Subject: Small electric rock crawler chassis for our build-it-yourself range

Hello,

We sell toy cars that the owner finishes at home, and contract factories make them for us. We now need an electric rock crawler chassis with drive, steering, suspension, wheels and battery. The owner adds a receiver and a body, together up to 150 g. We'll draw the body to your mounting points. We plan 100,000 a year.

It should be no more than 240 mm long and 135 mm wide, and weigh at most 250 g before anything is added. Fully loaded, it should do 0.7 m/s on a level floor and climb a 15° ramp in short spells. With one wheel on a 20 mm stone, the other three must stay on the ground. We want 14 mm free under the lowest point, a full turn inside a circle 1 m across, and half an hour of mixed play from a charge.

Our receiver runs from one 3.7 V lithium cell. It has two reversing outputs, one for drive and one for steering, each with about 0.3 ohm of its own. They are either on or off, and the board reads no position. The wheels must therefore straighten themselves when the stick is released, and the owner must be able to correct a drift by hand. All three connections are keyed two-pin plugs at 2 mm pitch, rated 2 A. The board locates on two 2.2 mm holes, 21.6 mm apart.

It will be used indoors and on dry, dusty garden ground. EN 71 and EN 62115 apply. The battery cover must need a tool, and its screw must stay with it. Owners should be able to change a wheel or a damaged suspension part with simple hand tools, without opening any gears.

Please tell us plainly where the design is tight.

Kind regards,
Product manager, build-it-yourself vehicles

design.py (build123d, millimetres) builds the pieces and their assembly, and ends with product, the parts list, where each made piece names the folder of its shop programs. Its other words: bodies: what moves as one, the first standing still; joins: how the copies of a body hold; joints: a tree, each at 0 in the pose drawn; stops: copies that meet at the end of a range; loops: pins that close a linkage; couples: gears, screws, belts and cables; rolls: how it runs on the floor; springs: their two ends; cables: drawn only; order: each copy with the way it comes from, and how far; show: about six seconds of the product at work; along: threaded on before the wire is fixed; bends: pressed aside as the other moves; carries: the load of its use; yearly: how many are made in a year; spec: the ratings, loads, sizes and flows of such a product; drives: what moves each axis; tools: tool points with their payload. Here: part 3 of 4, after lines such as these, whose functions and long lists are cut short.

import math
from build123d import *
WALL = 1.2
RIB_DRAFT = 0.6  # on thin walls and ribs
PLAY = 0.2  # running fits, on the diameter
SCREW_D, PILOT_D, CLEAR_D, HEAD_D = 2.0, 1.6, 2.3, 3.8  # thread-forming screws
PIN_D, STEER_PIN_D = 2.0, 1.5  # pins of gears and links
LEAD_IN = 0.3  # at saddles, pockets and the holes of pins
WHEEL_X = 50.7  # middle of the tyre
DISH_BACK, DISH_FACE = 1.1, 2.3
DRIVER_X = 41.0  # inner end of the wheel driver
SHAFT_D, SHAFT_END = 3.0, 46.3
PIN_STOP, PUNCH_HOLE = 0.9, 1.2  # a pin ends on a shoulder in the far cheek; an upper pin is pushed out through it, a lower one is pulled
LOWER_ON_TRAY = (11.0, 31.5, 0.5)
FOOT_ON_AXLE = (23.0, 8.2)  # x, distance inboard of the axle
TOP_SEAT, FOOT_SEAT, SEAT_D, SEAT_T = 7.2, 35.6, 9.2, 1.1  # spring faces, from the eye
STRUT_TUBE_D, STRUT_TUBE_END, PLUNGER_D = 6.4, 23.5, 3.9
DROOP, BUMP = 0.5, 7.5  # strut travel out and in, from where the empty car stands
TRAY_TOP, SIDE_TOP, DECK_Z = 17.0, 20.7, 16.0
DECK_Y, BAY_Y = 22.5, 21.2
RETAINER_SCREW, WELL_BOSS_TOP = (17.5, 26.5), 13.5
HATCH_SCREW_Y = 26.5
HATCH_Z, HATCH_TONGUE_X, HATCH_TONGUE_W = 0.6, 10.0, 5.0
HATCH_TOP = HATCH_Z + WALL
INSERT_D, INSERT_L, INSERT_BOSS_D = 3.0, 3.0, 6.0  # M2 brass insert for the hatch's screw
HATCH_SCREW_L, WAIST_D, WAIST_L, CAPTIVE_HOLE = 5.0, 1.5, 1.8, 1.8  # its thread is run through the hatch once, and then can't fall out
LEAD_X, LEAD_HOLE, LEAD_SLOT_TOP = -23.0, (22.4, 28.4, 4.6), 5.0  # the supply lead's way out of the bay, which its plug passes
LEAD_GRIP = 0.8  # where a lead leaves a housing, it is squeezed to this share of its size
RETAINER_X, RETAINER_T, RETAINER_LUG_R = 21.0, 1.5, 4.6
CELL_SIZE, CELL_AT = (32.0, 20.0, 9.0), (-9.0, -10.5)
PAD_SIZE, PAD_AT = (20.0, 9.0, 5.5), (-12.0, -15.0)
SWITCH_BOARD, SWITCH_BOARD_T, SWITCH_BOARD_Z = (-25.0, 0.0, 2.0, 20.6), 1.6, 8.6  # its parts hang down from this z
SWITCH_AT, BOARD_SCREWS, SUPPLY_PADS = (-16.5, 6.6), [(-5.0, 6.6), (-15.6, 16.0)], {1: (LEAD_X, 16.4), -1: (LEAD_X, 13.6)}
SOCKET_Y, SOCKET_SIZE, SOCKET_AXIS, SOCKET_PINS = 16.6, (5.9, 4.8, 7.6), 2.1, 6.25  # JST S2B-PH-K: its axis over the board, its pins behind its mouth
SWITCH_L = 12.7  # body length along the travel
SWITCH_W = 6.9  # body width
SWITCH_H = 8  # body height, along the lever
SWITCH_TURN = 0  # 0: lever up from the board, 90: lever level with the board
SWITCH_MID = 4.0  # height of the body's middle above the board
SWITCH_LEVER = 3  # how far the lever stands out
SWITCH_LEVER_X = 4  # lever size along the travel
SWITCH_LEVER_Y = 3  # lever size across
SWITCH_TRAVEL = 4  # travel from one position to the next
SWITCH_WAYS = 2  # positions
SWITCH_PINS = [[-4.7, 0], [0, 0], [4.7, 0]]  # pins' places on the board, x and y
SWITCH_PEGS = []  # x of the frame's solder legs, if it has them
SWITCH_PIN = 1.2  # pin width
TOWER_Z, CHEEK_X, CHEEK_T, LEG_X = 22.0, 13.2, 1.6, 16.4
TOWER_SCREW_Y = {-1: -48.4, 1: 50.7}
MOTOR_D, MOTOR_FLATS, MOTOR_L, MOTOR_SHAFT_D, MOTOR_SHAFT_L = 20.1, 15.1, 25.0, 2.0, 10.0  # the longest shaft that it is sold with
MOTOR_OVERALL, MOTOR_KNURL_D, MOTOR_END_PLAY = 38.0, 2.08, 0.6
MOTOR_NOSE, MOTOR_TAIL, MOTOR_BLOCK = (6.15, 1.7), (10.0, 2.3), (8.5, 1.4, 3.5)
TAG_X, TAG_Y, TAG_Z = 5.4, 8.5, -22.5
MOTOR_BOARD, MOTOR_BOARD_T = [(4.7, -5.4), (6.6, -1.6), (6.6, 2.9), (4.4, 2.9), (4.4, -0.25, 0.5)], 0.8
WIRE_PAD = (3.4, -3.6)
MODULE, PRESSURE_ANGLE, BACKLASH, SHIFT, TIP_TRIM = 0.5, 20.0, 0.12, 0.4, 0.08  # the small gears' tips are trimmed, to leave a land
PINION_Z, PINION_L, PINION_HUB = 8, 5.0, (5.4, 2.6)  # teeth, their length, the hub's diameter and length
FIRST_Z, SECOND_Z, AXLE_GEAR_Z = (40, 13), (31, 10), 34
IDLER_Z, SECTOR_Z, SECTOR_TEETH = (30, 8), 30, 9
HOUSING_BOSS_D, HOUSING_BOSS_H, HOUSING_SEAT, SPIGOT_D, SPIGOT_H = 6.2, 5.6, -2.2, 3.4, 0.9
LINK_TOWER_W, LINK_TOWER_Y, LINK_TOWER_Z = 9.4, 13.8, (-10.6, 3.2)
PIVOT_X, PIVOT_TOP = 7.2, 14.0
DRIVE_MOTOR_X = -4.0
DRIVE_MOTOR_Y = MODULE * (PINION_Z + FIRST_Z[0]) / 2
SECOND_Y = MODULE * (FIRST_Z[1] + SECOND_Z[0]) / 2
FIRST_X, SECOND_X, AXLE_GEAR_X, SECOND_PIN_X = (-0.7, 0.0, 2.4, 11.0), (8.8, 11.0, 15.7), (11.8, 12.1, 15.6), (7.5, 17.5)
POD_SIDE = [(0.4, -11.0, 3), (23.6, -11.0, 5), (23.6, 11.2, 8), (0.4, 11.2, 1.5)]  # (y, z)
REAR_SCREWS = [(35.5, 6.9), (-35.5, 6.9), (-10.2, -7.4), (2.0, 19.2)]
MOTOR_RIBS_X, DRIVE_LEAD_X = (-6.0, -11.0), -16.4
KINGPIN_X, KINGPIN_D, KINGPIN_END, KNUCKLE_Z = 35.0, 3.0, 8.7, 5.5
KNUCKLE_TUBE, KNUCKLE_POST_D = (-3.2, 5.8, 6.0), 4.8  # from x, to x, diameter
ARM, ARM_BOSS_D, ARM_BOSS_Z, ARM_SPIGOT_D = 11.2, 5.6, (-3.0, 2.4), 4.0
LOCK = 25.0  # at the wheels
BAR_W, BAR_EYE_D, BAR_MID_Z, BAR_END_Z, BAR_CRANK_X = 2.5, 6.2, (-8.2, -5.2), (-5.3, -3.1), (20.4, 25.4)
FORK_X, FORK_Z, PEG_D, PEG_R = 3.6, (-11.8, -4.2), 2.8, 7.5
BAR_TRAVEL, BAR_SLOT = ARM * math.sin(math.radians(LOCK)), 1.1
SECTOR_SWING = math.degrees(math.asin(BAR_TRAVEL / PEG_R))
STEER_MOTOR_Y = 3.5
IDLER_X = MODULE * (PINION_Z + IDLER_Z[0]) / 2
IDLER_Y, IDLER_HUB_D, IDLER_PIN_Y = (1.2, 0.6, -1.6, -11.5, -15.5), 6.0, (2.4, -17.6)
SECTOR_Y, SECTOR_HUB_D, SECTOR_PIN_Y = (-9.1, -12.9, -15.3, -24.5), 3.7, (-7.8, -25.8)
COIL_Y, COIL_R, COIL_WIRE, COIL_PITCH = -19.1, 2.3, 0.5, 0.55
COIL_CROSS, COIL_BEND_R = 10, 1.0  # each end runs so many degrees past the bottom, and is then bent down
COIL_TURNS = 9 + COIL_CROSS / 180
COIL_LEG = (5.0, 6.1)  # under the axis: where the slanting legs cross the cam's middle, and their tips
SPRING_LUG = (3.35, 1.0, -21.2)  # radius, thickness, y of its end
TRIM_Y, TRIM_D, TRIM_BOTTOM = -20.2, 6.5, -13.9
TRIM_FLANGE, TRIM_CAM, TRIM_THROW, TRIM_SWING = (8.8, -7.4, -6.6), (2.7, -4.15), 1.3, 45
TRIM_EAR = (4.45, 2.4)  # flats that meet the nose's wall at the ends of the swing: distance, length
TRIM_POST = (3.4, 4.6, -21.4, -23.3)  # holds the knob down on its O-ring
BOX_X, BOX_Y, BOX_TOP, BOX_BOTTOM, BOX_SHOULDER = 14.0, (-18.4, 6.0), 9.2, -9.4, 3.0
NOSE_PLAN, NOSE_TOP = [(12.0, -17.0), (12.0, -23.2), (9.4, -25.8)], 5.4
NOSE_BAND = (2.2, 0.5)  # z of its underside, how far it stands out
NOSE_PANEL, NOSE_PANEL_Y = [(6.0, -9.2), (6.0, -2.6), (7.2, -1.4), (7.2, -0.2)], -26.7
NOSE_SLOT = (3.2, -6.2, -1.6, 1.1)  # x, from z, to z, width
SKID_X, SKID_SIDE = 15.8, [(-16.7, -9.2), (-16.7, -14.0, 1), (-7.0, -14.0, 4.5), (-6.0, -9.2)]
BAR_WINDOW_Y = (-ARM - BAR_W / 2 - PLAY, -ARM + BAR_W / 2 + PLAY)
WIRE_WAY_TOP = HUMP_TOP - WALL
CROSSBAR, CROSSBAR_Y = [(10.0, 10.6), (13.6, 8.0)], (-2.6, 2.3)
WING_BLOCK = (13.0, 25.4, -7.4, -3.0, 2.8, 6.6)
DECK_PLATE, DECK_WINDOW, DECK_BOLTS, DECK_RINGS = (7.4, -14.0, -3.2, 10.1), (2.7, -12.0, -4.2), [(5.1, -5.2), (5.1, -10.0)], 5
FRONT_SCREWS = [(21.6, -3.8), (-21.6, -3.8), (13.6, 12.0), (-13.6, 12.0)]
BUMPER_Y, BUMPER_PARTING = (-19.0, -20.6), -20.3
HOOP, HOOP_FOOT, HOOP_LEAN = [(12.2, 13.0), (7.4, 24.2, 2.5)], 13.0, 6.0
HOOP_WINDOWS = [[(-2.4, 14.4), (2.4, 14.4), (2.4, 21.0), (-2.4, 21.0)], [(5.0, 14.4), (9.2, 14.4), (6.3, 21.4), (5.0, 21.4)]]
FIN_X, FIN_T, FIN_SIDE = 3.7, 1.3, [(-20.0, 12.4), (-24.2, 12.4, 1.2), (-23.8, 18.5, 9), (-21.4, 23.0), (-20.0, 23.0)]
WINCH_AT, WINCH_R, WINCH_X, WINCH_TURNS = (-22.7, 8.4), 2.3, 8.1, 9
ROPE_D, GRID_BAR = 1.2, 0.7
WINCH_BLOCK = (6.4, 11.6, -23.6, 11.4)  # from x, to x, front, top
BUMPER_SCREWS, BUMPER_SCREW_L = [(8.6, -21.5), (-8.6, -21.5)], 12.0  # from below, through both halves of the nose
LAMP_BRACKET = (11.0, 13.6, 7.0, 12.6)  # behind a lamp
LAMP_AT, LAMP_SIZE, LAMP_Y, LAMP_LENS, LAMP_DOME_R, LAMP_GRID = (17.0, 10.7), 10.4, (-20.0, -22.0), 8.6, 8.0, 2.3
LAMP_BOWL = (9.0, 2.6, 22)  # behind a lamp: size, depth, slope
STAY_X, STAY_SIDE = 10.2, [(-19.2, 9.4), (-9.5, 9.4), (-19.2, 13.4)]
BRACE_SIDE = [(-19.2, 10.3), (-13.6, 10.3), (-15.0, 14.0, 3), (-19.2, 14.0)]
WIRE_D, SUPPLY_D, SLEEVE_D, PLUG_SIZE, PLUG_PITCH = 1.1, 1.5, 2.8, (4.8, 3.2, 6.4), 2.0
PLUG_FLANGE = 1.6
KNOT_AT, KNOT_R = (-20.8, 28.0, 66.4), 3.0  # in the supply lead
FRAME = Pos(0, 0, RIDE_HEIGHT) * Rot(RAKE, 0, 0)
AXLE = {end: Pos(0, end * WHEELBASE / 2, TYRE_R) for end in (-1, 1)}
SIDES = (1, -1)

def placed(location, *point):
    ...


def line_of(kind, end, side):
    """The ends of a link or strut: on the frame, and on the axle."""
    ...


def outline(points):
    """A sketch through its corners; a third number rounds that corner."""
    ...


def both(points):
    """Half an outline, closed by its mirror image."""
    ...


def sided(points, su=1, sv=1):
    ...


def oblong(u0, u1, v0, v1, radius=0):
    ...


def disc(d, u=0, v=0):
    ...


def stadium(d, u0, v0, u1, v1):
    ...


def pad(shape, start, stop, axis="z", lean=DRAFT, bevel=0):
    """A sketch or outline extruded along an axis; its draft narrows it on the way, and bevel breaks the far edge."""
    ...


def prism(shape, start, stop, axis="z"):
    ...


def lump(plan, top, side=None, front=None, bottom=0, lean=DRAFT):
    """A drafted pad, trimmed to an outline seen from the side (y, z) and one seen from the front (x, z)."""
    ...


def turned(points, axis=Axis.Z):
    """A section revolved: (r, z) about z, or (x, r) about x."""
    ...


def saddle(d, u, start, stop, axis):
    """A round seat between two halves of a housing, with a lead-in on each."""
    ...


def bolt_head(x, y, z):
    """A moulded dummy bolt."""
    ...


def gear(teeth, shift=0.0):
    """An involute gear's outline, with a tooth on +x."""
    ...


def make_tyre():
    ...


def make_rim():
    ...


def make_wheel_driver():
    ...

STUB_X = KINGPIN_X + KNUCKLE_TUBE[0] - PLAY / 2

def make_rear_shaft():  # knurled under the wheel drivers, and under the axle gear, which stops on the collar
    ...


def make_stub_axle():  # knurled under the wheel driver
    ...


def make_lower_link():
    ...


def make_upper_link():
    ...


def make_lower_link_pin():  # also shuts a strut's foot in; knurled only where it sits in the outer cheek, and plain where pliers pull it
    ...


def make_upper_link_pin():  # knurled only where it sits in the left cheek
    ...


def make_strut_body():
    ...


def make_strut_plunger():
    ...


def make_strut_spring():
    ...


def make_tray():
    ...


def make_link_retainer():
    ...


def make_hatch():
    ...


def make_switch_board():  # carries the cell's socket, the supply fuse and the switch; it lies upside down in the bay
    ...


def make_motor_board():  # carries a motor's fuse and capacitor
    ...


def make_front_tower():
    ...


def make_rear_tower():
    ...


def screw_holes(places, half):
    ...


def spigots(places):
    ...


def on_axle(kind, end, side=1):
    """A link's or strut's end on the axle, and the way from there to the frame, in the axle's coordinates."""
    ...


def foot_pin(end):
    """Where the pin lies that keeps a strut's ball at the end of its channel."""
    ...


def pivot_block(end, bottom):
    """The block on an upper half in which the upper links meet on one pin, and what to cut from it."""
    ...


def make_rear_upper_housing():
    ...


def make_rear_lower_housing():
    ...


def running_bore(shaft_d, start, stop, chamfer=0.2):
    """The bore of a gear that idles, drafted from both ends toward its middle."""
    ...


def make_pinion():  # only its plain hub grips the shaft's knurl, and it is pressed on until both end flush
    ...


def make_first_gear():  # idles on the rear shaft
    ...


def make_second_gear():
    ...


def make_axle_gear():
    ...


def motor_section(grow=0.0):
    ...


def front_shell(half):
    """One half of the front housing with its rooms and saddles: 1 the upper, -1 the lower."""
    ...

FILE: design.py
def make_front_upper_housing():
    block, sockets = pivot_block(-1, MOTOR_FLATS / 2 + 0.6)
    x0, x1, y0, y1, z0, z1 = WING_BLOCK
    (deck_x, deck_front, deck_back, deck_top), (window_x, window_front, window_back) = DECK_PLATE, DECK_WINDOW
    with BuildPart() as housing:
        add(front_shell(1))
        add(block)
        add(prism(both(CROSSBAR + [(CROSSBAR[1][0] - 1.2, CROSSBAR[1][1]), (CROSSBAR[0][0], BOX_TOP - 0.4)]), *CROSSBAR_Y, "y"))
        add(prism(oblong(-deck_x, deck_x, deck_front, deck_back), BOX_TOP - 0.3, deck_top))
        add(prism(oblong(-window_x, window_x, window_front, window_back), BOX_TOP, deck_top), mode=Mode.SUBTRACT)
        pitch = (window_back - window_front) / DECK_RINGS
        for k in range(DECK_RINGS):  # dummy coil
            y = window_front + (k + 0.5) * pitch
            add(lump(oblong(-window_x + 0.1, window_x - 0.1, y - 0.5, y + 0.5), deck_top + 1, front=disc(6, 0, deck_top - 2.6), bottom=BOX_TOP - 0.2, lean=0))
        for s in SIDES:
            add([bolt_head(s * x, y, deck_top) for x, y in DECK_BOLTS])
            add(pad(sided(oblong(x0 + 0.4, x1, y0, y1), s), z0, z1, bevel=0.3))
            add(pad(sided(oblong(BOX_X - WALL, BOX_X - 0.1, BAR_WINDOW_Y[0] + 0.1, BAR_WINDOW_Y[1] - 0.1), s), 0, BAR_MID_Z[1] + PLAY / 2, lean=RIB_DRAFT))  # closes the tie bar's window
            add(pad(sided(oblong(*TRIM_POST), s), NOSE_TOP - 0.5, TRIM_FLANGE[2], lean=RIB_DRAFT))
        coil_end, slot = COIL_Y - COIL_TURNS * COIL_PITCH / 2 - COIL_WIRE / 2, SECTOR_HUB_D + 0.4
        keeper = pad(oblong(-TRIM_POST[0] - 0.4, TRIM_POST[0] + 0.4, TRIM_POST[3] + 0.1, coil_end - 0.05), NOSE_TOP - 0.5, TRIM_FLANGE[2], lean=RIB_DRAFT)
        add(keeper - [prism(disc(slot), 0, -30, "y"), prism(both([(slot / 2 - 0.05, 0), (slot / 2 + 0.3, -8)]), 0, -30, "y")])  # keeps the centring spring in its place
        add(spigots(FRONT_SCREWS))
        add(sockets + screw_holes(FRONT_SCREWS, 1), mode=Mode.SUBTRACT)
        add([pad(disc(CLEAR_D + 0.1, *at), 0, NOSE_TOP, lean=RIB_DRAFT) for at in BUMPER_SCREWS], mode=Mode.SUBTRACT)
        add(prism(oblong(-NOSE_PANEL[-1][0], NOSE_PANEL[-1][0], NOSE_PANEL_Y, NOSE_PLAN[2][1] + 0.1), 0, NOSE_BAND[0] + 0.3))
        add(saddle(STEER_PIN_D, 0, SECTOR_Y[3], SECTOR_PIN_Y[1] - 0.05, "y"), mode=Mode.SUBTRACT)
    return housing.part


def nose_slots():
    x, z0, z1, wide = NOSE_SLOT
    return [prism(sided(oblong(x - wide / 2, x + wide / 2, z0, z1), s), NOSE_PANEL_Y - 1, NOSE_PANEL_Y + 0.6, "y") for s in SIDES]


def make_front_lower_housing():
    with BuildPart() as housing:
        add(front_shell(-1))
        add(lump(oblong(-10, 10, NOSE_PANEL_Y, NOSE_PLAN[2][1] + 0.4), BOX_BOTTOM, front=both([(NOSE_PANEL[0][0], BOX_BOTTOM - 1), *NOSE_PANEL[1:3], (NOSE_PANEL[3][0], 1)])))
        add([*nose_slots(), saddle(STEER_PIN_D, 0, SECTOR_Y[3], SECTOR_PIN_Y[1] - 0.05, "y")], mode=Mode.SUBTRACT)
        stop = FORK_X + BAR_TRAVEL
        add([pad(sided(oblong(stop - 0.02, BOX_X - 1, -ARM - 0.9, -ARM + 0.9), s), SKID_SIDE[1][1] + 1, BAR_MID_Z[0] - 0.3, lean=RIB_DRAFT) for s in SIDES])  # steering stops
        back, grip = STEER_MOTOR_Y + MOTOR_L, WIRE_WAY_TOP - LEAD_GRIP * WIRE_D
        add([pad(sided(oblong(TAG_X - 0.3, TAG_X + 1.1, back + 0.3, back + MOTOR_TAIL[1] - 0.1), s), 0, grip, lean=RIB_DRAFT) for s in SIDES])  # shut the wires' ways and grip the wires
        add(screw_holes(FRONT_SCREWS + BUMPER_SCREWS, -1) + [prism(disc(TRIM_D + PLAY, 0, TRIM_Y), BOX_BOTTOM - 1, BOX_BOTTOM + 2)], mode=Mode.SUBTRACT)
    return housing.part


def lamp_guard():
    """A lamp behind its grid, facing -y."""
    half, rim = LAMP_LENS / 2, LAMP_Y[1]
    centre = rim + math.sqrt(LAMP_DOME_R ** 2 - 2 * half ** 2) + 0.5
    with BuildSketch() as grid:
        with GridLocations(LAMP_GRID, 0, 3, 1):
            Rectangle(GRID_BAR, 2 * half)
        with GridLocations(0, LAMP_GRID, 1, 3):
            Rectangle(2 * half, GRID_BAR)
    with BuildPart() as lamp:
        add(prism(oblong(-LAMP_SIZE / 2, LAMP_SIZE / 2, -LAMP_SIZE / 2, LAMP_SIZE / 2, 1.8), *LAMP_Y, "y"))
        for shape, r in ((outline(oblong(-half, half, -half, half, 1.2)), LAMP_DOME_R - 0.3), (grid.sketch, LAMP_DOME_R + 0.4)):
            add(prism(shape, rim, rim - 5, "y") & Solid.make_sphere(r, Plane((0, centre, 0))))
        size, deep, slope = LAMP_BOWL
        add(pad(oblong(-size / 2, size / 2, -size / 2, size / 2, 2.8), LAMP_Y[0], LAMP_Y[0] + deep, "y", lean=slope))
        add(pad(oblong(-2.4, 2.4, -2.4, 2.4, 1), LAMP_Y[0] + deep, rim + 0.2, "y"), mode=Mode.SUBTRACT)  # cored from behind
    return lamp.part


def make_bumper():
    (back, front), (wy, wz), (block_in, block_out, block_y, block_top) = BUMPER_Y, WINCH_AT, WINCH_BLOCK
    lean = (HOOP[1][1] + 1 - HOOP_FOOT) * math.tan(math.radians(HOOP_LEAN))
    upright = [(back, NOSE_TOP), (back, HOOP_FOOT), (back - lean, HOOP[1][1] + 1), (front - lean, HOOP[1][1] + 1), (front, HOOP_FOOT), (front, NOSE_TOP)]
    fin = lambda x, t, side, stop: pad(oblong(x - t / 2, x + t / 2, NOSE_TOP, 25), BUMPER_PARTING, stop, "y") & prism(side, -30, 30, "x")
    with BuildPart() as bumper:
        add(prism(both([(HOOP[0][0], NOSE_TOP), *HOOP]), back, front - lean, "y"))
        add(prism(upright, -30, 30, "x"), mode=Mode.INTERSECT)
        add([prism(window, back + 1, front - 3, "y") for window in (HOOP_WINDOWS[0], *[sided(HOOP_WINDOWS[1], s) for s in SIDES])], mode=Mode.SUBTRACT)
        add(prism(stadium(2 * WINCH_R, wy, wz, BUMPER_PARTING + WINCH_R, wz), -WINCH_X - 0.1, WINCH_X + 0.1, "x") & prism(oblong(-30, BUMPER_PARTING, 0, 20), -30, 30, "x"))
        pitch = 2 * WINCH_X / WINCH_TURNS
        for k in range(WINCH_TURNS):  # turns of the rope
            x = -WINCH_X + (k + 0.5) * pitch
            add(fin(x, ROPE_D, stadium(2 * WINCH_R + 0.8, wy, wz, back, wz), wy - 4))
        for s in SIDES:
            add(pad(sided(oblong(block_in, block_out, NOSE_TOP, block_top), s), BUMPER_PARTING, block_y, "y", lean=RIB_DRAFT, bevel=0.8))
            add(prism(sided(oblong(*LAMP_BRACKET), s), back, LAMP_Y[0] - 0.2, "y"))
            add([fin(s * FIN_X, FIN_T, FIN_SIDE, -26), fin(s * FIN_X, 2.2, BRACE_SIDE, -12), fin(s * STAY_X, 1.4, STAY_SIDE, -8)])
        with Locations(*[(s * LAMP_AT[0], 0, LAMP_AT[1]) for s in SIDES]):
            add(lamp_guard())
        add(pad(oblong(-block_in, block_in, wz - 1.1, wz + 1.1, 0.5), back, wy - 0.6, "y"), mode=Mode.SUBTRACT)  # cored from behind
        add([prism(disc(PILOT_D, *at), NOSE_TOP - 1, HOUSING_SEAT + BUMPER_SCREW_L + 0.5) for at in BUMPER_SCREWS], mode=Mode.SUBTRACT)
    return bumper.part


def knuckle(side):
    x0, x1, d = KNUCKLE_TUBE
    with BuildPart() as part:
        add(turned(sided([(x0, 0), (x0 + 0.06, d / 2), (x1 - 0.06, d / 2), (x1, 0)], side), Axis.X))
        for half in SIDES:
            add([pad(disc(KNUCKLE_POST_D), 0, half * KNUCKLE_Z), pad(disc(KINGPIN_D), half * KNUCKLE_Z, half * KINGPIN_END, lean=RIB_DRAFT, bevel=0.4)])
        add(prism(oblong(-1.8, 1.8, -ARM, 0), -1.3, 1.5))
        add([pad(disc(ARM_BOSS_D, 0, -ARM), 0, z, bevel=0.3) for z in ARM_BOSS_Z])
        add(pad(disc(ARM_SPIGOT_D, 0, -ARM), ARM_BOSS_Z[0], BAR_END_Z[0] - 0.1, lean=0, bevel=0.2))
        add([prism(disc(SHAFT_D + PLAY), -10, 10, "x"), prism(disc(PILOT_D, 0, -ARM), -10, ARM_BOSS_Z[1] - WALL)], mode=Mode.SUBTRACT)
    return part.part


def make_left_knuckle():
    return knuckle(1)


def make_right_knuckle():
    return knuckle(-1)


def bar_eyes(d):
    """Oblong, since the arms swing on an arc and the bar runs straight."""
    return [prism(stadium(d, s * KINGPIN_X, 0, s * KINGPIN_X, BAR_SLOT), *BAR_END_Z) for s in SIDES]


def make_tie_bar():
    (low, high), (end_low, end_high), (x0, x1) = BAR_MID_Z, BAR_END_Z, BAR_CRANK_X
    with BuildPart() as bar:
        add(prism(both([(FORK_X, FORK_Z[0]), (FORK_X, low), (x0 + 0.6, low, 3), (x1 + 0.6, end_low, 3), (KINGPIN_X, end_low), (KINGPIN_X, end_high),
                        (x1 - 0.6, end_high, 3), (x0 - 0.6, high, 3), (FORK_X, high), (FORK_X, FORK_Z[1])]), -BAR_W / 2, BAR_W / 2, "y"))
        add(bar_eyes(BAR_EYE_D))
        add(bar_eyes(ARM_SPIGOT_D + PLAY), mode=Mode.SUBTRACT)
        add(prism(stadium(PEG_D + PLAY, 0, -PEG_R - 0.1, 0, 0), -BAR_W, BAR_W, "y"), mode=Mode.SUBTRACT)  # fork for the sector's peg
    return bar.part


def make_steering_idler():  # its z runs toward the nose
    hub, start, step, neck, stop = [-y for y in IDLER_Y]
    with BuildPart() as wheel:
        add([prism(disc(4.2), hub, start), prism(gear(IDLER_Z[0], -SHIFT), start, step), pad(disc(IDLER_HUB_D + 0.1), step, neck, lean=RIB_DRAFT), prism(gear(IDLER_Z[1], SHIFT), neck, stop)])
        add(running_bore(STEER_PIN_D, hub, stop, 0.1), mode=Mode.SUBTRACT)
    return wheel.part


def make_steering_sector():  # its z runs toward the nose
    hub, start, stop, end = [-y for y in SECTOR_Y]
    span, (lug_r, lug_t, lug_end) = math.pi * SECTOR_TEETH / SECTOR_Z, SPRING_LUG
    shoulder = disc(2 * lug_r - lug_t + 0.5)
    with BuildPart() as sector:
        with BuildSketch(Plane.XY.offset(start)):
            add(gear(SECTOR_Z, -SHIFT))
            add(outline([(0, 0), *[(20 * math.cos(span), s * 20 * math.sin(span)) for s in SIDES]]), mode=Mode.INTERSECT)
            add(outline([(-2.4, 0), (-2.4, -lug_r - 1), (-2.0, -PEG_R), (2.0, -PEG_R), (3.8, -5.0), (2, 0)]))
            add([disc(4.0, 0, -PEG_R), shoulder])
        extrude(amount=stop - start)
        add([pad(disc(SECTOR_HUB_D + 0.1), start, hub, lean=RIB_DRAFT), pad(disc(SECTOR_HUB_D + 0.1), stop, end, lean=RIB_DRAFT)])
        add(pad(shoulder, stop, -COIL_Y - COIL_TURNS * COIL_PITCH / 2 - COIL_WIRE / 2 - PLAY / 2))  # behind the spring
        add(pad(disc(PEG_D, 0, -PEG_R), start, hub + 0.2, lean=RIB_DRAFT, bevel=0.3))
        reach = TRIM_CAM[0] / 2 - lug_t / 2  # as wide as the cam
        add(pad(stadium(lug_t + 0.08, -reach, -lug_r, reach, -lug_r), stop, -lug_end, lean=RIB_DRAFT))
        add(running_bore(STEER_PIN_D, hub, end, 0.1), mode=Mode.SUBTRACT)
    return sector.part


def spring_leg(end):
    """A leg's root on the coil, the corner that it is bent round, and its tip."""
    a, x, (cross, tip) = math.radians(COIL_CROSS), (TRIM_CAM[0] + COIL_WIRE) / 2, COIL_LEG
    root = Vector(end * COIL_R * math.sin(a), -COIL_R * math.cos(a), end * COIL_TURNS * COIL_PITCH / 2)
    way = Vector(end * math.cos(a), math.sin(a), end * COIL_PITCH / (2 * math.pi * COIL_R))
    corner = root + way * ((x - abs(root.X)) / math.cos(a))
    return root, corner, corner + (Vector(end * x, -cross, 0) - corner) * ((tip + corner.Y) / (cross + corner.Y))


def make_centring_spring():  # its legs cross, so that steering winds it up, and straddle the sector's lug and the trim cam
    rise = COIL_TURNS * COIL_PITCH
    with BuildPart() as spring:
        with BuildLine() as path:
            add(Rot(0, 0, -90 - COIL_CROSS) * Edge.make_helix(COIL_PITCH, rise, COIL_R, center=(0, 0, -rise / 2)))
        coil = path.edge()
        with BuildSketch(Plane(coil @ 0, z_dir=coil % 0)):
            Circle(COIL_WIRE / 2)
        sweep(is_frenet=True)
        for end in SIDES:
            with BuildLine():
                leg = FilletPolyline(*spring_leg(end), radius=COIL_BEND_R)
            with BuildSketch(Plane(leg @ 0, z_dir=leg % 0)):
                Circle(COIL_WIRE / 2)
            sweep()
    return spring.part


def make_trim_knob():
    (flange_d, low, high), (cam_d, cam_top) = TRIM_FLANGE, TRIM_CAM
    with BuildPart() as knob:
        add([prism(disc(flange_d), low, high), pad(disc(TRIM_D), low, TRIM_BOTTOM, lean=RIB_DRAFT, bevel=0.4)])
        add(pad(disc(cam_d, 0, TRIM_THROW), high, cam_top, lean=0, bevel=LEAD_IN))
        ear = Rot(0, 0, TRIM_SWING) * outline([(0, 0), (0, -TRIM_EAR[0]), (TRIM_EAR[1], -TRIM_EAR[0]), (TRIM_EAR[1] + 1.2, -2.0)])
        add([prism(shape, low, high) for shape in (ear, mirror(ear, Plane.YZ, mode=Mode.PRIVATE))])
        add(pad(oblong(-0.7, 0.7, -2.2, 2.2), TRIM_BOTTOM, low - 0.2), mode=Mode.SUBTRACT)  # slot for a screwdriver
    return knob.part

# ---------------------------------------------------------------- bought parts

def make_motor():
    (wide, high, long), (tail_d, tail_l), (nose_d, nose_l) = MOTOR_BLOCK, MOTOR_TAIL, MOTOR_NOSE
    with BuildPart() as motor:
        extrude(motor_section(), -MOTOR_L)
        fillet(motor.faces().sort_by(Axis.Z)[-1].edges(), 0.8)
        add([prism(disc(nose_d), 0, nose_l), prism(disc(tail_d), -MOTOR_L, -MOTOR_L - tail_l)])
        add(prism(oblong(-wide / 2, wide / 2, MOTOR_FLATS / 2, MOTOR_FLATS / 2 + high), -MOTOR_L, long - MOTOR_L))
        add(prism(oblong(-TAG_X - 0.4, TAG_X + 0.4, TAG_Y - 0.15, TAG_Y + 0.15), TAG_Z - 1, TAG_Z + 1))  # solder tags
        add(prism(disc(MOTOR_SHAFT_D + 0.04), -MOTOR_L - tail_l, nose_l), mode=Mode.SUBTRACT)
        add(prism(disc(4.2), -MOTOR_L + 1.9, -1.9), mode=Mode.SUBTRACT)
    return motor.part


def make_motor_shaft():  # its knurl is drawn over the crests
    r, crest, knurl = MOTOR_SHAFT_D / 2, MOTOR_KNURL_D / 2, MOTOR_SHAFT_L - PINION_HUB[1] + 0.4
    with BuildPart() as shaft:
        add(turned([(0, MOTOR_SHAFT_L - MOTOR_OVERALL), (r, MOTOR_SHAFT_L - MOTOR_OVERALL), (r, knurl - 0.2), (crest, knurl), (crest, MOTOR_SHAFT_L - 0.2), (r - 0.2, MOTOR_SHAFT_L), (0, MOTOR_SHAFT_L)]))
    return shaft.part


def screw(length, head_d=HEAD_D, waisted=False):
    r = SCREW_D / 2
    with BuildPart() as part:
        collar = [(head_d / 2, 0), (head_d / 2, 0.5), (HEAD_D / 2, 0.5)] if head_d > HEAD_D else [(HEAD_D / 2, 0)]
        shank = [(r - 0.25, -length), (r, 0.25 - length), (r, -WAIST_L), (WAIST_D / 2, -WAIST_L), (WAIST_D / 2, 0)] if waisted else [(0.2, -length), (r, 1.6 - length), (r, 0)]
        add(turned([(0, -length), *shank, *collar, (HEAD_D / 2, 1.66, 0.7), (0, 1.66)]))
        for turn in (0, 90):  # cross recess
            add(Rot(0, 0, turn) * prism(both([(0.3, 0.5), (1.1, 1.7)]), -0.25, 0.25, "y"), mode=Mode.SUBTRACT)
    return part.part


def make_screw():
    return screw(6)


def make_bumper_screw():
    return screw(BUMPER_SCREW_L)


def make_collar_screw():
    return screw(6, 5.0)


def make_hatch_screw():
    return screw(HATCH_SCREW_L, waisted=True)


def make_hatch_insert():
    with BuildPart() as insert:
        Cylinder(INSERT_D / 2, INSERT_L, align=(Align.CENTER, Align.CENTER, Align.MAX))
        Hole(SCREW_D / 2)
    return insert.part


def pin(d, length):
    with BuildPart() as part:
        Cylinder(d / 2, length, align=(Align.CENTER, Align.CENTER, Align.MIN))
        chamfer(part.edges().filter_by(GeomType.CIRCLE), d / 10)
    return part.part


def make_second_gear_pin():
    return pin(PIN_D, SECOND_PIN_X[1] - SECOND_PIN_X[0])


def make_idler_pin():
    return pin(STEER_PIN_D, IDLER_PIN_Y[0] - IDLER_PIN_Y[1])


def make_sector_pin():
    return pin(STEER_PIN_D, SECTOR_PIN_Y[0] - SECTOR_PIN_Y[1])


def make_o_ring():
    with BuildPart() as ring:
        Torus(TRIM_D / 2 + 0.5, 0.5)
    return ring.part


def make_cell():
    with BuildPart() as cell:
        Box(*CELL_SIZE, align=(Align.CENTER, Align.CENTER, Align.MIN))
        fillet(cell.edges().filter_by(Axis.X), 2)
    return cell.part


def make_cell_pad():
    with BuildPart() as foam:
        Box(*PAD_SIZE, align=(Align.CENTER, Align.CENTER, Align.MAX))
    return foam.part


def make_switch_body():
    run = SWITCH_TRAVEL * (SWITCH_WAYS - 1)
    with BuildPart() as body:
        with Locations(Location((0, 0, SWITCH_MID), (SWITCH_TURN, 0, 0))):
            Box(SWITCH_L - 0.4, SWITCH_W - 0.4, SWITCH_H)  # base
            with Locations((0, 0, 0.4)):
                Box(SWITCH_L, SWITCH_W, SWITCH_H - 0.8)  # steel frame folded round it
            with Locations((0, 0, SWITCH_H / 2)):
                Box(SWITCH_LEVER_X + run + 0.2, SWITCH_LEVER_Y + 0.2, 2, mode=Mode.SUBTRACT)
        with Locations(*[(x, y, -1.2) for x, y in SWITCH_PINS]):
            Box(SWITCH_PIN, 0.4, 4)
        for x in SWITCH_PEGS:
            with Locations((x, 0, -1)):
                Box(0.3, 1.1, 4)
    return body.part


def make_switch_lever():
    with BuildPart() as lever:
        with Locations(Location((-SWITCH_TRAVEL * (SWITCH_WAYS - 1) / 2, 0, SWITCH_MID), (SWITCH_TURN, 0, 0))):
            with Locations((0, 0, SWITCH_H / 2 - 0.95)):
                Box(SWITCH_LEVER_X, SWITCH_LEVER_Y, SWITCH_LEVER + 0.95, align=(Align.CENTER, Align.CENTER, Align.MIN))
    return lever.part


def make_plug():
    """A keyed two-pin plug, as JST PH; its wires enter at z = 0."""
    wide, thick, long = PLUG_SIZE
    with BuildPart() as plug:
        Box(wide, thick, long, align=(Align.CENTER, Align.CENTER, Align.MIN))
        add(prism(oblong(-wide / 2 - 0.5, wide / 2 + 0.5, -thick / 2, thick / 2 + 0.5), 0, PLUG_FLANGE))
        add(prism(oblong(-0.5, 0.5, thick / 2, thick / 2 + 0.7), PLUG_FLANGE, long - 0.6))  # key
        with GridLocations(PLUG_PITCH, 0, 2, 1):
            with Locations((0, 0, long)):
                Box(0.9, 0.9, 4, mode=Mode.SUBTRACT)
            with Locations((0, -thick / 2, long / 2)):
                Box(1.1, 1.2, 2.2, mode=Mode.SUBTRACT)
    return plug.part


def make_socket():
    """The plug's mate for a board, JST S2B-PH-K, drawn in the plug's coordinates."""
    (wide, thick, long), (out_w, out_h, out_l), legs = PLUG_SIZE, SOCKET_SIZE, PLUG_FLANGE + SOCKET_PINS
    with BuildPart() as socket:
        add(prism(oblong(-out_w / 2, out_w / 2, -SOCKET_AXIS, out_h - SOCKET_AXIS), PLUG_FLANGE, PLUG_FLANGE + out_l))
        add([prism(oblong(-wide / 2 - 0.05, wide / 2 + 0.05, -thick / 2 - 0.05, thick / 2 + 0.05), PLUG_FLANGE, long), prism(oblong(-0.6, 0.6, 0, out_h), PLUG_FLANGE, long)], mode=Mode.SUBTRACT)
        with GridLocations(PLUG_PITCH, 0, 2, 1):
            with Locations((0, 0, long)):
                Box(0.5, 0.5, 3.6)
            with Locations((0, -SOCKET_AXIS - 1.2, legs)):
                Box(0.5, 4.4, 0.5)
    return socket.part


# ---------------------------------------------------------------- assembly

def aimed(end, side):
    """A strut along its line, with its x across the car."""
    top, foot = line_of("strut", end, side)
    way = (foot - top).normalized()
    return Plane(top, x_dir=Vector(1, 0, 0) - way * way.X, z_dir=way).location


def pinned(kind, end, side):
    """A link with its eye on the axle's pin."""
    eye, toward = on_axle(kind, end, side)
    return AXLE[end] * Plane(eye, x_dir=(math.copysign(1, toward.X), 0, 0), z_dir=(0, toward.Y, toward.Z)).location


def cross_pin(end, at, side, x):
    """A pin along x, with its point at x and its knurl to that side of the car."""
    return AXLE[end] * Plane((side * x, at.Y, at.Z), z_dir=(side, 0, 0)).location


def across(end, x=0.0, y=0.0, side=1, turn=0.0):
    """On an axle, with z pointing to that side of the car."""
    return AXLE[end] * Plane((side * x, y, 0), x_dir=(0, 1, 0), z_dir=(side, 0, 0)).location * Rot(0, 0, turn)


def ahead(x=0.0, y=0.0, turn=0.0):
    """On the front axle, with z pointing to the nose."""
    return AXLE[-1] * Plane((x, y, 0), x_dir=(1, 0, 0), z_dir=(0, -1, 0)).location * Rot(0, 0, turn)


def meshing(turn, teeth, toward, mate):
    """How a gear that lies in the direction toward stands, to mesh with one that stands at turn."""
    return toward + 180 + 180 / mate - (turn - toward) * teeth / mate


UPWARD = Rot(180, 0, 0)  # a screw that goes in from below
CORNERS = [(end, side) for end in (-1, 1) for side in SIDES]
SECOND_TURN = meshing(0, AXLE_GEAR_Z, 0, SECOND_Z[1])
FIRST_TURN = meshing(SECOND_TURN, SECOND_Z[0], 180, FIRST_Z[1])
IDLER_TURN = meshing(0, SECTOR_Z, 0, IDLER_Z[1])
MOTORS = [ahead(0, STEER_MOTOR_Y), across(1, DRIVE_MOTOR_X, DRIVE_MOTOR_Y, turn=180)]
MOTOR_BOARDS = [place * Plane((0, MOTOR_FLATS / 2, MOTOR_BLOCK[2] - MOTOR_L), x_dir=(1, 0, 0), z_dir=(0, 1, 0)).location for place in MOTORS]
PINION_GAP = MOTOR_SHAFT_L - PINION_L - PINION_HUB[1]
PINIONS = [ahead(0, STEER_MOTOR_Y - PINION_GAP, meshing(IDLER_TURN, IDLER_Z[0], 180, PINION_Z)),
           across(1, DRIVE_MOTOR_X + PINION_GAP, DRIVE_MOTOR_Y, turn=meshing(FIRST_TURN, FIRST_Z[0], 0, PINION_Z))]
TOWER_PIN_X = FOOT_ON_AXLE[0] - LINK_TOWER_W / 2 + PIN_STOP
PLUGS = {"Red": Plane((-3.6, -31.0, 93.6), x_dir=(0.83, -0.55, 0), z_dir=(-0.55, -0.83, 0)),
         "Yellow": Plane((5.0, -35.0, 62.4), x_dir=(1, 0, 0), z_dir=(0, -1, 0)),
         "White": Plane((37.6, 23.2, 49.6), x_dir=(0.87, 0, 0.49), z_dir=(0.49, 0, -0.87))}
SWITCH_PLACE = FRAME * Pos(*SWITCH_AT, SWITCH_BOARD_Z) * UPWARD
CELL_PLUG = FRAME * Plane((SWITCH_BOARD[1] + PLUG_FLANGE, SOCKET_Y, SWITCH_BOARD_Z - SOCKET_AXIS), x_dir=(0, 1, 0), z_dir=(-1, 0, 0)).location

if __name__ == "__main__":
    tyre, rim, driver, stub = make_tyre(), make_rim(), make_wheel_driver(), make_stub_axle()
    lower_link, upper_link, retainer = make_lower_link(), make_upper_link(), make_link_retainer()
    lower_pin, upper_pin = make_lower_link_pin(), make_upper_link_pin()
    strut_body, plunger, strut_spring = make_strut_body(), make_strut_plunger(), make_strut_spring()
    motor, motor_shaft, pinion, motor_board, plug = make_motor(), make_motor_shaft(), make_pinion(), make_motor_board(), make_plug()
    tapping_screw, bumper_screw, collar_screw = make_screw(), make_bumper_screw(), make_collar_screw()
    assembly = Compound(children=[
        FRAME * make_tray(),  # Tray-1
        FRAME * make_front_tower(),  # Front tower-1
        FRAME * make_rear_tower(),  # Rear tower-1
        *[FRAME * Rot(0, 0, turn) * retainer for turn in (180, 0)],  # Link retainer
        FRAME * make_hatch(),  # Hatch-1
        FRAME * Pos(0, HATCH_SCREW_Y, HATCH_TOP) * UPWARD * make_hatch_insert(),  # Hatch insert-1
        FRAME * Pos(0, HATCH_SCREW_Y, HATCH_Z) * UPWARD * make_hatch_screw(),  # Hatch screw-1
        FRAME * Pos(*CELL_AT, HATCH_TOP) * make_cell(),  # Cell-1
        FRAME * Pos(*PAD_AT, DECK_Z - WALL) * make_cell_pad(),  # Cell pad-1
        FRAME * Pos(0, 0, SWITCH_BOARD_Z + SWITCH_BOARD_T) * UPWARD * make_switch_board(),  # Switch board-1
        SWITCH_PLACE * make_switch_body(),  # Switch-1
        SWITCH_PLACE * make_switch_lever(),  # Switch lever-1
        PLUGS["Red"].location * plug,  # Red plug-1
        PLUGS["Yellow"].location * plug,  # Yellow plug-1
        PLUGS["White"].location * plug,  # White plug-1
        CELL_PLUG * plug,  # Cell plug-1
        CELL_PLUG * make_socket(),  # Cell socket-1
        AXLE[-1] * make_front_lower_housing(),  # Front lower housing-1
        AXLE[-1] * make_front_upper_housing(),  # Front upper housing-1
        AXLE[-1] * make_bumper(),  # Bumper-1
        AXLE[-1] * Pos(KINGPIN_X, 0, 0) * make_left_knuckle(),  # Left knuckle-1
        AXLE[-1] * Pos(-KINGPIN_X, 0, 0) * make_right_knuckle(),  # Right knuckle-1
        AXLE[-1] * Pos(0, -ARM, 0) * make_tie_bar(),  # Tie bar-1
        AXLE[-1] * Pos(0, TRIM_Y, 0) * make_trim_knob(),  # Trim knob-1
        AXLE[-1] * Pos(0, TRIM_Y, (BOX_BOTTOM + WALL + TRIM_FLANGE[1]) / 2) * make_o_ring(),  # O-ring-1
        ahead() * make_steering_sector(),  # Steering sector-1
        ahead(0, SECTOR_PIN_Y[0]) * make_sector_pin(),  # Sector pin-1
        ahead(0, COIL_Y) * make_centring_spring(),  # Centring spring-1
        ahead(IDLER_X, 0, IDLER_TURN) * make_steering_idler(),  # Steering idler-1
        ahead(IDLER_X, IDLER_PIN_Y[0]) * make_idler_pin(),  # Idler pin-1
        AXLE[1] * make_rear_lower_housing(),  # Rear lower housing-1
        AXLE[1] * make_rear_upper_housing(),  # Rear upper housing-1
        across(1) * make_rear_shaft(),  # Rear shaft-1
        across(1) * make_axle_gear(),  # Axle gear-1
        across(1, turn=FIRST_TURN) * make_first_gear(),  # First gear-1
        across(1, 0, SECOND_Y, turn=SECOND_TURN) * make_second_gear(),  # Second gear-1
        across(1, SECOND_PIN_X[0], SECOND_Y) * make_second_gear_pin(),  # Second gear pin-1
        MOTORS[0] * motor,  # Steering motor-1
        MOTORS[0] * motor_shaft,  # Steering motor shaft-1
        MOTORS[1] * motor,  # Drive motor-1
        MOTORS[1] * motor_shaft,  # Drive motor shaft-1
        MOTOR_BOARDS[0] * motor_board,  # Steering board-1
        MOTOR_BOARDS[1] * motor_board,  # Drive board-1
        *[place * pinion for place in PINIONS],  # Pinion
        *[across(-1, STUB_X, side=side) * stub for side in SIDES],  # Stub axle
        *[across(end, DRIVER_X, side=side) * driver for end, side in CORNERS],  # Wheel driver
        *[across(end, WHEEL_X, side=side) * rim for end, side in CORNERS],  # Rim
        *[across(end, WHEEL_X, side=side) * tyre for end, side in CORNERS],  # Tyre
        *[pinned("lower", *corner) * lower_link for corner in CORNERS],  # Lower link
        *[pinned("upper", *corner) * upper_link for corner in CORNERS],  # Upper link
        *[cross_pin(end, on_axle("lower", end)[0], side, TOWER_PIN_X) * lower_pin for end, side in CORNERS],  # Lower link pin
        *[cross_pin(end, foot_pin(end), side, TOWER_PIN_X) * lower_pin for end, side in CORNERS],  # Lower link pin
        *[cross_pin(end, on_axle("upper", end)[0], 1, PIN_STOP - PIVOT_X) * upper_pin for end in (-1, 1)],  # Upper link pin
        *[aimed(*corner) * strut_body for corner in CORNERS],  # Strut body
        *[aimed(*corner) * plunger for corner in CORNERS],  # Strut plunger
        *[aimed(*corner) * Pos(0, 0, TOP_SEAT + 0.05) * strut_spring for corner in CORNERS],  # Strut spring
        *[across(end, WHEEL_X + DISH_FACE, side=side) * collar_screw for end, side in CORNERS],  # Collar screw
        *[AXLE[-1] * Pos(side * KINGPIN_X, -ARM, BAR_END_Z[0] - 0.1) * UPWARD * collar_screw for side in SIDES],  # Collar screw
        *[AXLE[-1] * Pos(*at, HOUSING_SEAT) * UPWARD * bumper_screw for at in BUMPER_SCREWS],  # Bumper screw
        *[AXLE[-1] * Pos(*at, HOUSING_SEAT) * UPWARD * tapping_screw for at in FRONT_SCREWS],  # Screw
        *[AXLE[1] * Pos(*at, HOUSING_SEAT) * UPWARD * tapping_screw for at in REAR_SCREWS],  # Screw
        *[FRAME * Pos(0, TOWER_SCREW_Y[end], TOWER_Z + WALL) * tapping_screw for end in (-1, 1)],  # Screw
        *[FRAME * Pos(side * RETAINER_SCREW[0], end * RETAINER_SCREW[1], LOWER_ON_TRAY[2] - RETAINER_T) * UPWARD * tapping_screw for end, side in CORNERS],  # Screw
        *[FRAME * Pos(*at, SWITCH_BOARD_Z) * UPWARD * tapping_screw for at in BOARD_SCREWS],  # Screw
    ])


# ---------------------------------------------------------------- product

def copies(name, *numbers):
    return [f"{name}-{n}" for n in numbers or (1,)]


def made(name, material, finish, **more):
    return {name: {"folder": name.lower().replace(" ", "_"), "material": material, "finish": finish, **more}}


def at_front(x, y, z):
    return placed(AXLE[-1], x, y, z)


def at_rear(x, y, z):
    return placed(AXLE[1], x, y, z)


def at_tray(x, y, z):
    return placed(FRAME, x, y, z)


def hinge(name, on, at, axis, **more):
    return {"name": name, "type": "hinge", "on": on, "moves": name, "at": at, "axis": axis, **more}


def ball(name, on, at, axis):
    return {"name": name, "type": "ball", "on": on, "moves": name, "at": at, "axis": axis}


def put(names, way, travel):
    return {"put": names if isinstance(names, list) else [names], "from": way, "travel": travel}


def lead(d, finish, points, first=None, last=None, ways=None):
    """A cable through (body, point); at each point it heads from the one before to the one after, unless ways says otherwise."""
    at = [Vector(p) for _, p in points]
    steps = [(b - a).normalized() for a, b in zip(at, at[1:])]
    heads = [first or steps[0], *[a + b for a, b in zip(steps, steps[1:])], last or steps[-1]]
    return {"d": d, "finish": finish, "through": [[body, p, (ways or {}).get(k, heads[k]).normalized()] for k, ((body, _), p) in enumerate(zip(points, at))]}


def on(body, *points):
    return [(body, p) for p in points]


X, Y, Z = Vector(1, 0, 0), Vector(0, 1, 0), Vector(0, 0, 1)
UP = at_tray(0, 0, 1) - at_tray(0, 0, 0)
AFT = at_tray(0, 1, 0) - at_tray(0, 0, 0)
BLACK, WHITE, POM = "#1d1e21 plastic", "white plastic", "acetal (POM)"
SWITCH = f"slide switch SPDT, 12.7 x 6.9, 4 mm travel, lever {SWITCH_LEVER}"
PLUG = "two-pin crimp plug, 2 mm pitch (JST PH), 2 A"
VOLTS, MESH_EFFICIENCY, MOTOR_RATED = 3.7, 0.9, 0.0007  # N m
WINDINGS = {"Steering motor": (5.0, 12500, 0.12, 1.2, 0.0036), "Drive motor": (4.0, 13000, 0.14, 1.75, 0.0037)}  # volts, rpm, A idle, A and N m at stall
FUSES = {"Steering motor": (0.5, 0.3), "Drive motor": (0.75, 0.2)}  # A that it holds, ohms
SUPPLY_FUSE, SUPPLY_OHMS, BRIDGE_OHMS = 1.5, 0.35, 0.3  # the supply's ohms are those of cell, plugs, fuse and switch


def drive(joint, motor, ratio, stages):
    """Its peak is what the stalled motor gives behind the supply, the buyer's bridge and its own fuse."""
    (volts, rpm, idle, stall, torque), gearing = WINDINGS[motor], ratio * MESH_EFFICIENCY ** stages
    amps = VOLTS / (volts / stall + SUPPLY_OHMS + BRIDGE_OHMS + FUSES[motor][1])
    return {"joint": joint, "by": [f"{motor}-1", f"{motor} shaft-1"], "rated": round(MOTOR_RATED * gearing, 4),
            "peak": round(torque * (amps - idle) / (stall - idle) * gearing, 4), "speed": round(6 * rpm * VOLTS / volts / ratio), "brake": False}


AXLE_NAME = {-1: "front axle", 1: "rear axle"}
CORNER_NAME = {(end, side): f"{'front' if end < 0 else 'rear'} {'left' if side > 0 else 'right'}" for end, side in CORNERS}
STRUTS = [f"{CORNER_NAME[corner]} strut" for corner in CORNERS]
CLIMBING = (6.2, 2.7)

bodies = {
    "frame": copies("Tray"),
    "switch lever": copies("Switch lever"),
    "front axle": ["Front lower housing-1", "Front upper housing-1", "Bumper-1", "Steering motor-1", "Steering board-1", "Idler pin-1", "Sector pin-1", "Centring spring-1", "O-ring-1",
                   "Upper link pin-1", *copies("Lower link pin", 1, 2, 5, 6), *copies("Bumper screw", 1, 2), *copies("Screw", 1, 2, 3, 4)],
    "steering": copies("Steering sector"),
    "steering idler": copies("Steering idler"),
    "steering rotor": ["Steering motor shaft-1", "Pinion-1"],
    "trim": copies("Trim knob"),
    "left knuckle": ["Left knuckle-1", "Collar screw-5"],
    "right knuckle": ["Right knuckle-1", "Collar screw-6"],
    "tie bar": copies("Tie bar"),
    **{f"{CORNER_NAME[corner]} wheel": [f"{name}-{n}" for name in ("Stub axle", "Wheel driver", "Rim", "Tyre", "Collar screw")] for n, corner in enumerate(CORNERS[:2], 1)},
    "rear axle": ["Rear lower housing-1", "Rear upper housing-1", "Drive motor-1", "Drive board-1", "Second gear pin-1",
                  "Upper link pin-2", *copies("Lower link pin", 3, 4, 7, 8), *copies("Screw", 5, 6, 7, 8)],
    "rear wheels": ["Rear shaft-1", "Axle gear-1", *[copy for name in ("Wheel driver", "Rim", "Tyre", "Collar screw") for copy in copies(name, 3, 4)]],
    "second gear": copies("Second gear"),
    "first gear": copies("First gear"),
    "drive rotor": ["Drive motor shaft-1", "Pinion-2"],
}
joints, loops, springs, stops, joins, strut_steps = [], [], [], [], [], []
for n, (end, side) in enumerate(CORNERS, 1):
    corner, axle, housing = CORNER_NAME[end, side], AXLE_NAME[end], "Front" if end < 0 else "Rear"
    for kind in ("lower", "upper"):
        top, foot = line_of(kind, end, side)
        body, way = f"{corner} {kind} link", (foot - top).normalized()
        bodies[body] = copies(f"{kind.title()} link", n)
        if kind == "lower" and side > 0:
            joints += [ball(body, "frame", top, way), ball(axle, body, foot, Y)]
        else:
            joints.append(ball(body, axle, foot, way))
            loops.append({"type": "ball", "between": ["frame", body], "at": top, "axis": way})
    top, foot = line_of("strut", end, side)
    eye, strut, way = f"{corner} strut eye", f"{corner} strut", (foot - top).normalized()
    bodies[eye], bodies[strut] = copies("Strut body", n), copies("Strut plunger", n)
    joints += [ball(eye, "frame", top, way), {"name": strut, "type": "slide", "on": eye, "moves": strut, "at": top + way * STRUT_TUBE_END, "axis": -way, "range": [-DROOP, BUMP],
                                              "lifted": True}]  # a strut hangs out only with the car off the floor
    loops.append({"type": "ball", "between": [axle, strut], "at": foot, "axis": way})
    stops += [{"joint": strut, "at": at, "between": [f"Strut plunger-{n}", f"Strut body-{n}"]} for at in (-DROOP, BUMP)]
    springs.append({"copy": f"Strut spring-{n}", "from": [eye, top + way * (TOP_SEAT + 0.05)], "to": [strut, top + way * (FOOT_SEAT - 0.05)]})
    joins += [[f"Strut plunger-{n}", f"Strut body-{n}", "snap"], [f"Strut body-{n}", f"{housing} tower-1", "snap"]]
    joins += [[pin_copy, f"{housing} lower housing-1", "press"] for pin_copy in copies("Lower link pin", n, n + 4)]
    joins += [[f"Tyre-{n}", f"Rim-{n}", "snap"]]  # stretched over the rim's flanges and held by its own tension
    strut_steps += [  # its ball slides into the closed axle, its eye swings in over the stud, and a pin shuts the ball in
        {"group": strut, "steps": [{"put": [f"Strut body-{n}"]}, put(f"Strut spring-{n}", way, 20), put(f"Strut plunger-{n}", way, 22)]},
        {"put": [f"@{strut}"], "turn": {"at": foot, "axis": way.cross(-side * X).normalized(), "angle": 11}, "path": [-end * 3.4 * Y, -end * 2.4 * Y + 1.6 * Z, 3 * Z, side * 20 * X]},
        put(f"Lower link pin-{n + 4}", side * X, 10)]

joints += [
    hinge("rear wheels", "rear axle", at_rear(0, 0, 0), X),
    hinge("second gear", "rear axle", at_rear(SECOND_X[1], SECOND_Y, 0), X),
    hinge("first gear", "rear axle", at_rear(FIRST_X[2], 0, 0), X),
    hinge("drive rotor", "rear axle", at_rear(DRIVE_MOTOR_X, DRIVE_MOTOR_Y, 0), X),
    hinge("steering", "front axle", at_front(0, SECTOR_Y[1], 0), Y, range=[-SECTOR_SWING, SECTOR_SWING]),
    hinge("steering idler", "front axle", at_front(IDLER_X, IDLER_Y[2], 0), Y),
    hinge("steering rotor", "front axle", at_front(0, STEER_MOTOR_Y, 0), Y),
    hinge("trim", "front axle", at_front(0, TRIM_Y, BOX_BOTTOM), Z, range=[-TRIM_SWING, TRIM_SWING], holds_by=["O-ring-1", "Trim knob-1"]),
    hinge("left knuckle", "front axle", at_front(KINGPIN_X, 0, 0), Z, range=[-LOCK, LOCK]),
    hinge("right knuckle", "front axle", at_front(-KINGPIN_X, 0, 0), Z, range=[-LOCK, LOCK]),
    {"name": "tie bar", "type": "slide", "on": "front axle", "moves": "tie bar", "at": at_front(0, -ARM, sum(BAR_MID_Z) / 2), "axis": X, "range": [-BAR_TRAVEL, BAR_TRAVEL]},
    hinge("front left wheel", "left knuckle", at_front(KINGPIN_X, 0, 0), X),
    hinge("front right wheel", "right knuckle", at_front(-KINGPIN_X, 0, 0), X),
    {"name": "switch lever", "type": "slide", "on": "frame", "moves": "switch lever", "at": at_tray(*SWITCH_AT, HATCH_Z), "axis": X, "range": [0, SWITCH_TRAVEL], "holds_by": ["Switch lever-1", "Switch-1"]},
]
loops += [{"type": "slot", "between": ["tie bar", "steering"], "at": at_front(0, -ARM, -PEG_R), "axis": Y, "along": Z},
          *[{"type": "slot", "between": ["tie bar", name], "at": at_front(side * KINGPIN_X, -ARM, sum(BAR_END_Z) / 2), "axis": Z, "along": Y} for name, side in (("left knuckle", 1), ("right knuckle", -1))]]
stops += [stop for s in SIDES for stop in ({"joint": "tie bar", "at": s * BAR_TRAVEL, "between": ["Tie bar-1", "Front lower housing-1"]},
                                           {"joint": "trim", "at": s * TRIM_SWING, "between": ["Trim knob-1", "Front lower housing-1"]})]
# Either leg rests on the trim knob's cam while the sector's lug takes the other along
leg_tips = [placed(ahead(0, COIL_Y), *spring_leg(end)[2]) for end in SIDES]
springs.append({"copy": "Centring spring-1", "from": ["trim", leg_tips[0]], "to": ["steering", leg_tips[1]], "window": True})

# One rail: the 3.7 V cell (with its protection board) -> its plug -> switch board: socket, resettable fuse (1.5 A), slide switch (3 A) -> white plug, for the buyer's receiver.
# The receiver's two H-bridges feed the drive motor by the red plug (0.45 A in use, 1.2 A at stall) and the steering motor by the yellow one (0.7 A at full lock),
# in wire of 0.2 mm2 (the supply in 0.35 mm2). The switch cuts both. Both stalled pull the supply down to 3.1 V and draw 1.75 A, or 2.0 A from a full cell, through plugs for 2 A.
# Each motor's board has 100 nF across the tags and a resettable fuse (drive 0.75 A, steering 0.5 A) that lies on the can, so that a hot motor trips it.
# The cell is unplugged and charged outside the car. There is no brake, encoder, sensor or fan.
cables, REAR_WIRE_Z, FRONT_WIRE_Z = [], POD_SIDE[0][1] + WALL + 0.1 + LEAD_GRIP * WIRE_D / 2, WIRE_WAY_TOP - LEAD_GRIP * WIRE_D / 2
for s, colour in ((1, "red pvc"), (-1, "black pvc")):
    apart, pair = s * (WIRE_D / 2 + 0.05), s * (SUPPLY_D / 2 + 0.05)
    into = {name: [placed(plane.location, s * PLUG_PITCH / 2, 0, z) for z in (-3, 0)] for name, plane in PLUGS.items()}
    steer_pad, drive_pad = [placed(place, s * WIRE_PAD[0], WIRE_PAD[1], MOTOR_BOARD_T + WIRE_D / 2) for place in MOTOR_BOARDS]
    way_x, slot_z, rise = s * (TAG_X + 0.4), LEAD_SLOT_TOP - SUPPLY_D - 0.1 + pair, 5.3 - pair
    knot = [(KNOT_AT[0] + (KNOT_R + pair) * math.sin(math.radians(a)), KNOT_AT[1] - (a + 270) / 100, KNOT_AT[2] - (KNOT_R + pair) * math.cos(math.radians(a))) for a in range(-90, -451, -90)]
    cables += [
        lead(WIRE_D, colour, on("front axle", steer_pad, at_front(s * 4.7, 24.8, FRONT_WIRE_Z), at_front(way_x, 28.4, FRONT_WIRE_Z), at_front(way_x, 30.8, FRONT_WIRE_Z),
                                at_front(s * 3.6, 35.2, 7.6), at_front(apart, 38.4, 8.2)), ways={2: Y, 3: Y}),
        lead(WIRE_D, colour, on("frame", (4.6 + apart, -25, 64.5), *into["Yellow"])),
        lead(WIRE_D, colour, on("rear axle", drive_pad, at_rear(DRIVE_LEAD_X - apart, 7.6 - 4.2 * s, REAR_WIRE_Z), at_rear(DRIVE_LEAD_X - apart, -3, REAR_WIRE_Z), at_rear(DRIVE_LEAD_X - apart, -7, REAR_WIRE_Z)),
             first=X, ways={1: -Y}),
        lead(WIRE_D, colour, on("frame", (-6.0, -17.0, 89.6 + apart), (-1.6, -24.5, 92.6 + 1.6 * apart), *into["Red"][1:]), last=PLUGS["Red"].z_dir),
        lead(SUPPLY_D, colour, on("frame", at_tray(CELL_AT[0] + CELL_SIZE[0] / 2, -6.5 - pair, 3.6), at_tray(16 + pair, 2, 3.2), at_tray(16 + pair, 10, 3.2), at_tray(9.4, SOCKET_Y + pair, 3.6),
                                  placed(CELL_PLUG, s * PLUG_PITCH / 2, 0, 0)), first=X, last=-X, ways={1: AFT, 2: AFT, 3: 0.4 * UP - X}),
        lead(SUPPLY_D, colour, on("frame", at_tray(*SUPPLY_PADS[s], SWITCH_BOARD_Z), at_tray(LEAD_X, BAY_Y, slot_z), at_tray(LEAD_X, DECK_Y, slot_z), at_tray(LEAD_X, DECK_Y + rise, slot_z + rise), *knot,
                                  (-16.6, 34.6 + pair, 75.3), (-8, 39 + pair, 77.5), (5, 40 + pair, 72.5), (17, 37.5 + pair, 66), (28.5, 28 + pair, 62.5), into["White"][1]),
             first=-UP, last=PLUGS["White"].z_dir, ways={1: AFT, 2: AFT, 3: UP}),
    ]
cables += [
    lead(SLEEVE_D, "black pvc", on("front axle", at_front(0, 38.4, 8.2)) + on("frame", (2.2, -38.6, 45), (3.9, -39.2, 52), (4.8, -35.8, 57.8), (11.5, -28.6, 63.5), (19.5, -15, 69), (19, -3, 74.5), (13.5, 3.5, 77.5),
                                                                  (4, 4, 79), (-2.6, -2, 77), (-1.6, -12, 71), (4.6, -25, 64.5))),
    lead(SLEEVE_D, "black pvc", on("rear axle", at_rear(DRIVE_LEAD_X, -7, REAR_WIRE_Z))
         + on("frame", (-9, 55, 27), (-2, 43, 42), (0, 40, 58), (-1, 33, 72), (-2.5, 21, 79.5), (-5.5, 8, 83), (-9.5, -5, 86), (-6.0, -17.0, 89.6)), first=-Y),
]

product = {
    "name": "Electric rock crawler chassis",
    "yearly": 100000,
    "pieces": {
        **{k: v for name in ("Tray", "Front tower", "Rear tower", "Link retainer", "Hatch", "Front lower housing", "Front upper housing", "Bumper", "Rear lower housing", "Rear upper housing")
           for k, v in made(name, "ABS", BLACK).items()},
        **made("Strut body", POM, "black plastic"), **made("Strut plunger", "PA6", "black plastic"), **made("Strut spring", "spring steel", "nickel"),
        **made("Lower link", "PA6", BLACK), **made("Upper link", "PA6", BLACK),
        **made("Rim", "ABS", "#83868c plastic"), **made("Tyre", "TPE", "#242427 rubber"), **made("Wheel driver", POM, WHITE),
        **made("Left knuckle", POM, WHITE), **made("Right knuckle", POM, WHITE), **made("Tie bar", POM, WHITE), **made("Trim knob", POM, BLACK),
        **made("Pinion", POM, WHITE), **made("First gear", "PA6", WHITE), **made("Second gear", POM, WHITE), **made("Axle gear", "PA6", WHITE),
        **made("Steering idler", "PA6", WHITE), **made("Steering sector", POM, WHITE), **made("Centring spring", "spring steel", "steel", flexible=True),
        **made("Rear shaft", "cold-heading steel C10C", "zinc steel"), **made("Stub axle", "cold-heading steel C10C", "zinc steel"),
        **made("Lower link pin", "cold-heading steel C10C", "blackened steel"), **made("Upper link pin", "cold-heading steel C10C", "blackened steel"),
        **made("Switch board", "FR4", "green plastic"), **made("Steering board", "FR4", "green plastic"), **made("Drive board", "FR4", "green plastic"),
        **{name + part: {"bought": f"toy motor FA-130 with tags on top and a knurled 38 mm shaft, wound for {volts:g} V and {rpm} rpm", "material": "steel", "finish": finish, "grams": grams}
           for name, (volts, rpm, *_) in WINDINGS.items() for part, finish, grams in (("", "zinc steel", 16.0), (" shaft", "steel", 0.9))},
        "Cell": {"bought": "lithium polymer pouch cell 902030, 3.7 V, 500 mAh, 15 C, with protection board and two leads", "material": "foil pouch, lithium polymer", "finish": "silver foil", "grams": 11},
        "Cell pad": {"bought": "self-adhesive foam pad 20 x 9 x 5.5", "material": "foam", "finish": "black foam", "grams": 0.1},
        "Switch": {"bought": SWITCH, "material": "zinc steel", "finish": "zinc steel", "grams": 1.54},
        "Switch lever": {"bought": SWITCH, "material": "pom", "finish": "black plastic", "grams": 0.3},
        **{f"{colour} plug": {"bought": PLUG, "material": "PA6", "finish": f"{colour.lower()} plastic", "grams": 0.3} for colour in PLUGS},
        "Cell plug": {"bought": PLUG, "material": "PA6", "finish": WHITE, "grams": 0.3},
        "Cell socket": {"bought": "two-pin side-entry board socket, 2 mm pitch (JST S2B-PH-K), 2 A", "material": "PA6", "finish": WHITE, "grams": 0.2},
        "Screw": {"bought": "TAPPING 2x6"},
        "Bumper screw": {"bought": "TAPPING 2x12"},
        "Collar screw": {"bought": "thread-forming screw with collar, PWA 2 x 6", "material": "steel", "finish": "nickel", "grams": 0.28,
                         "threads": [{"male": True, "d": SCREW_D, "pitch": -0.9, "from": [0, 0, 0], "to": [0, 0, -6]}]},
        "Hatch screw": {"bought": "captive pan head screw M2 x 5 with a waisted shank", "material": "steel", "finish": "nickel", "grams": 0.22,
                        "threads": [{"male": True, "d": SCREW_D, "pitch": 0.4, "from": [0, 0, -WAIST_L], "to": [0, 0, -HATCH_SCREW_L]}]},
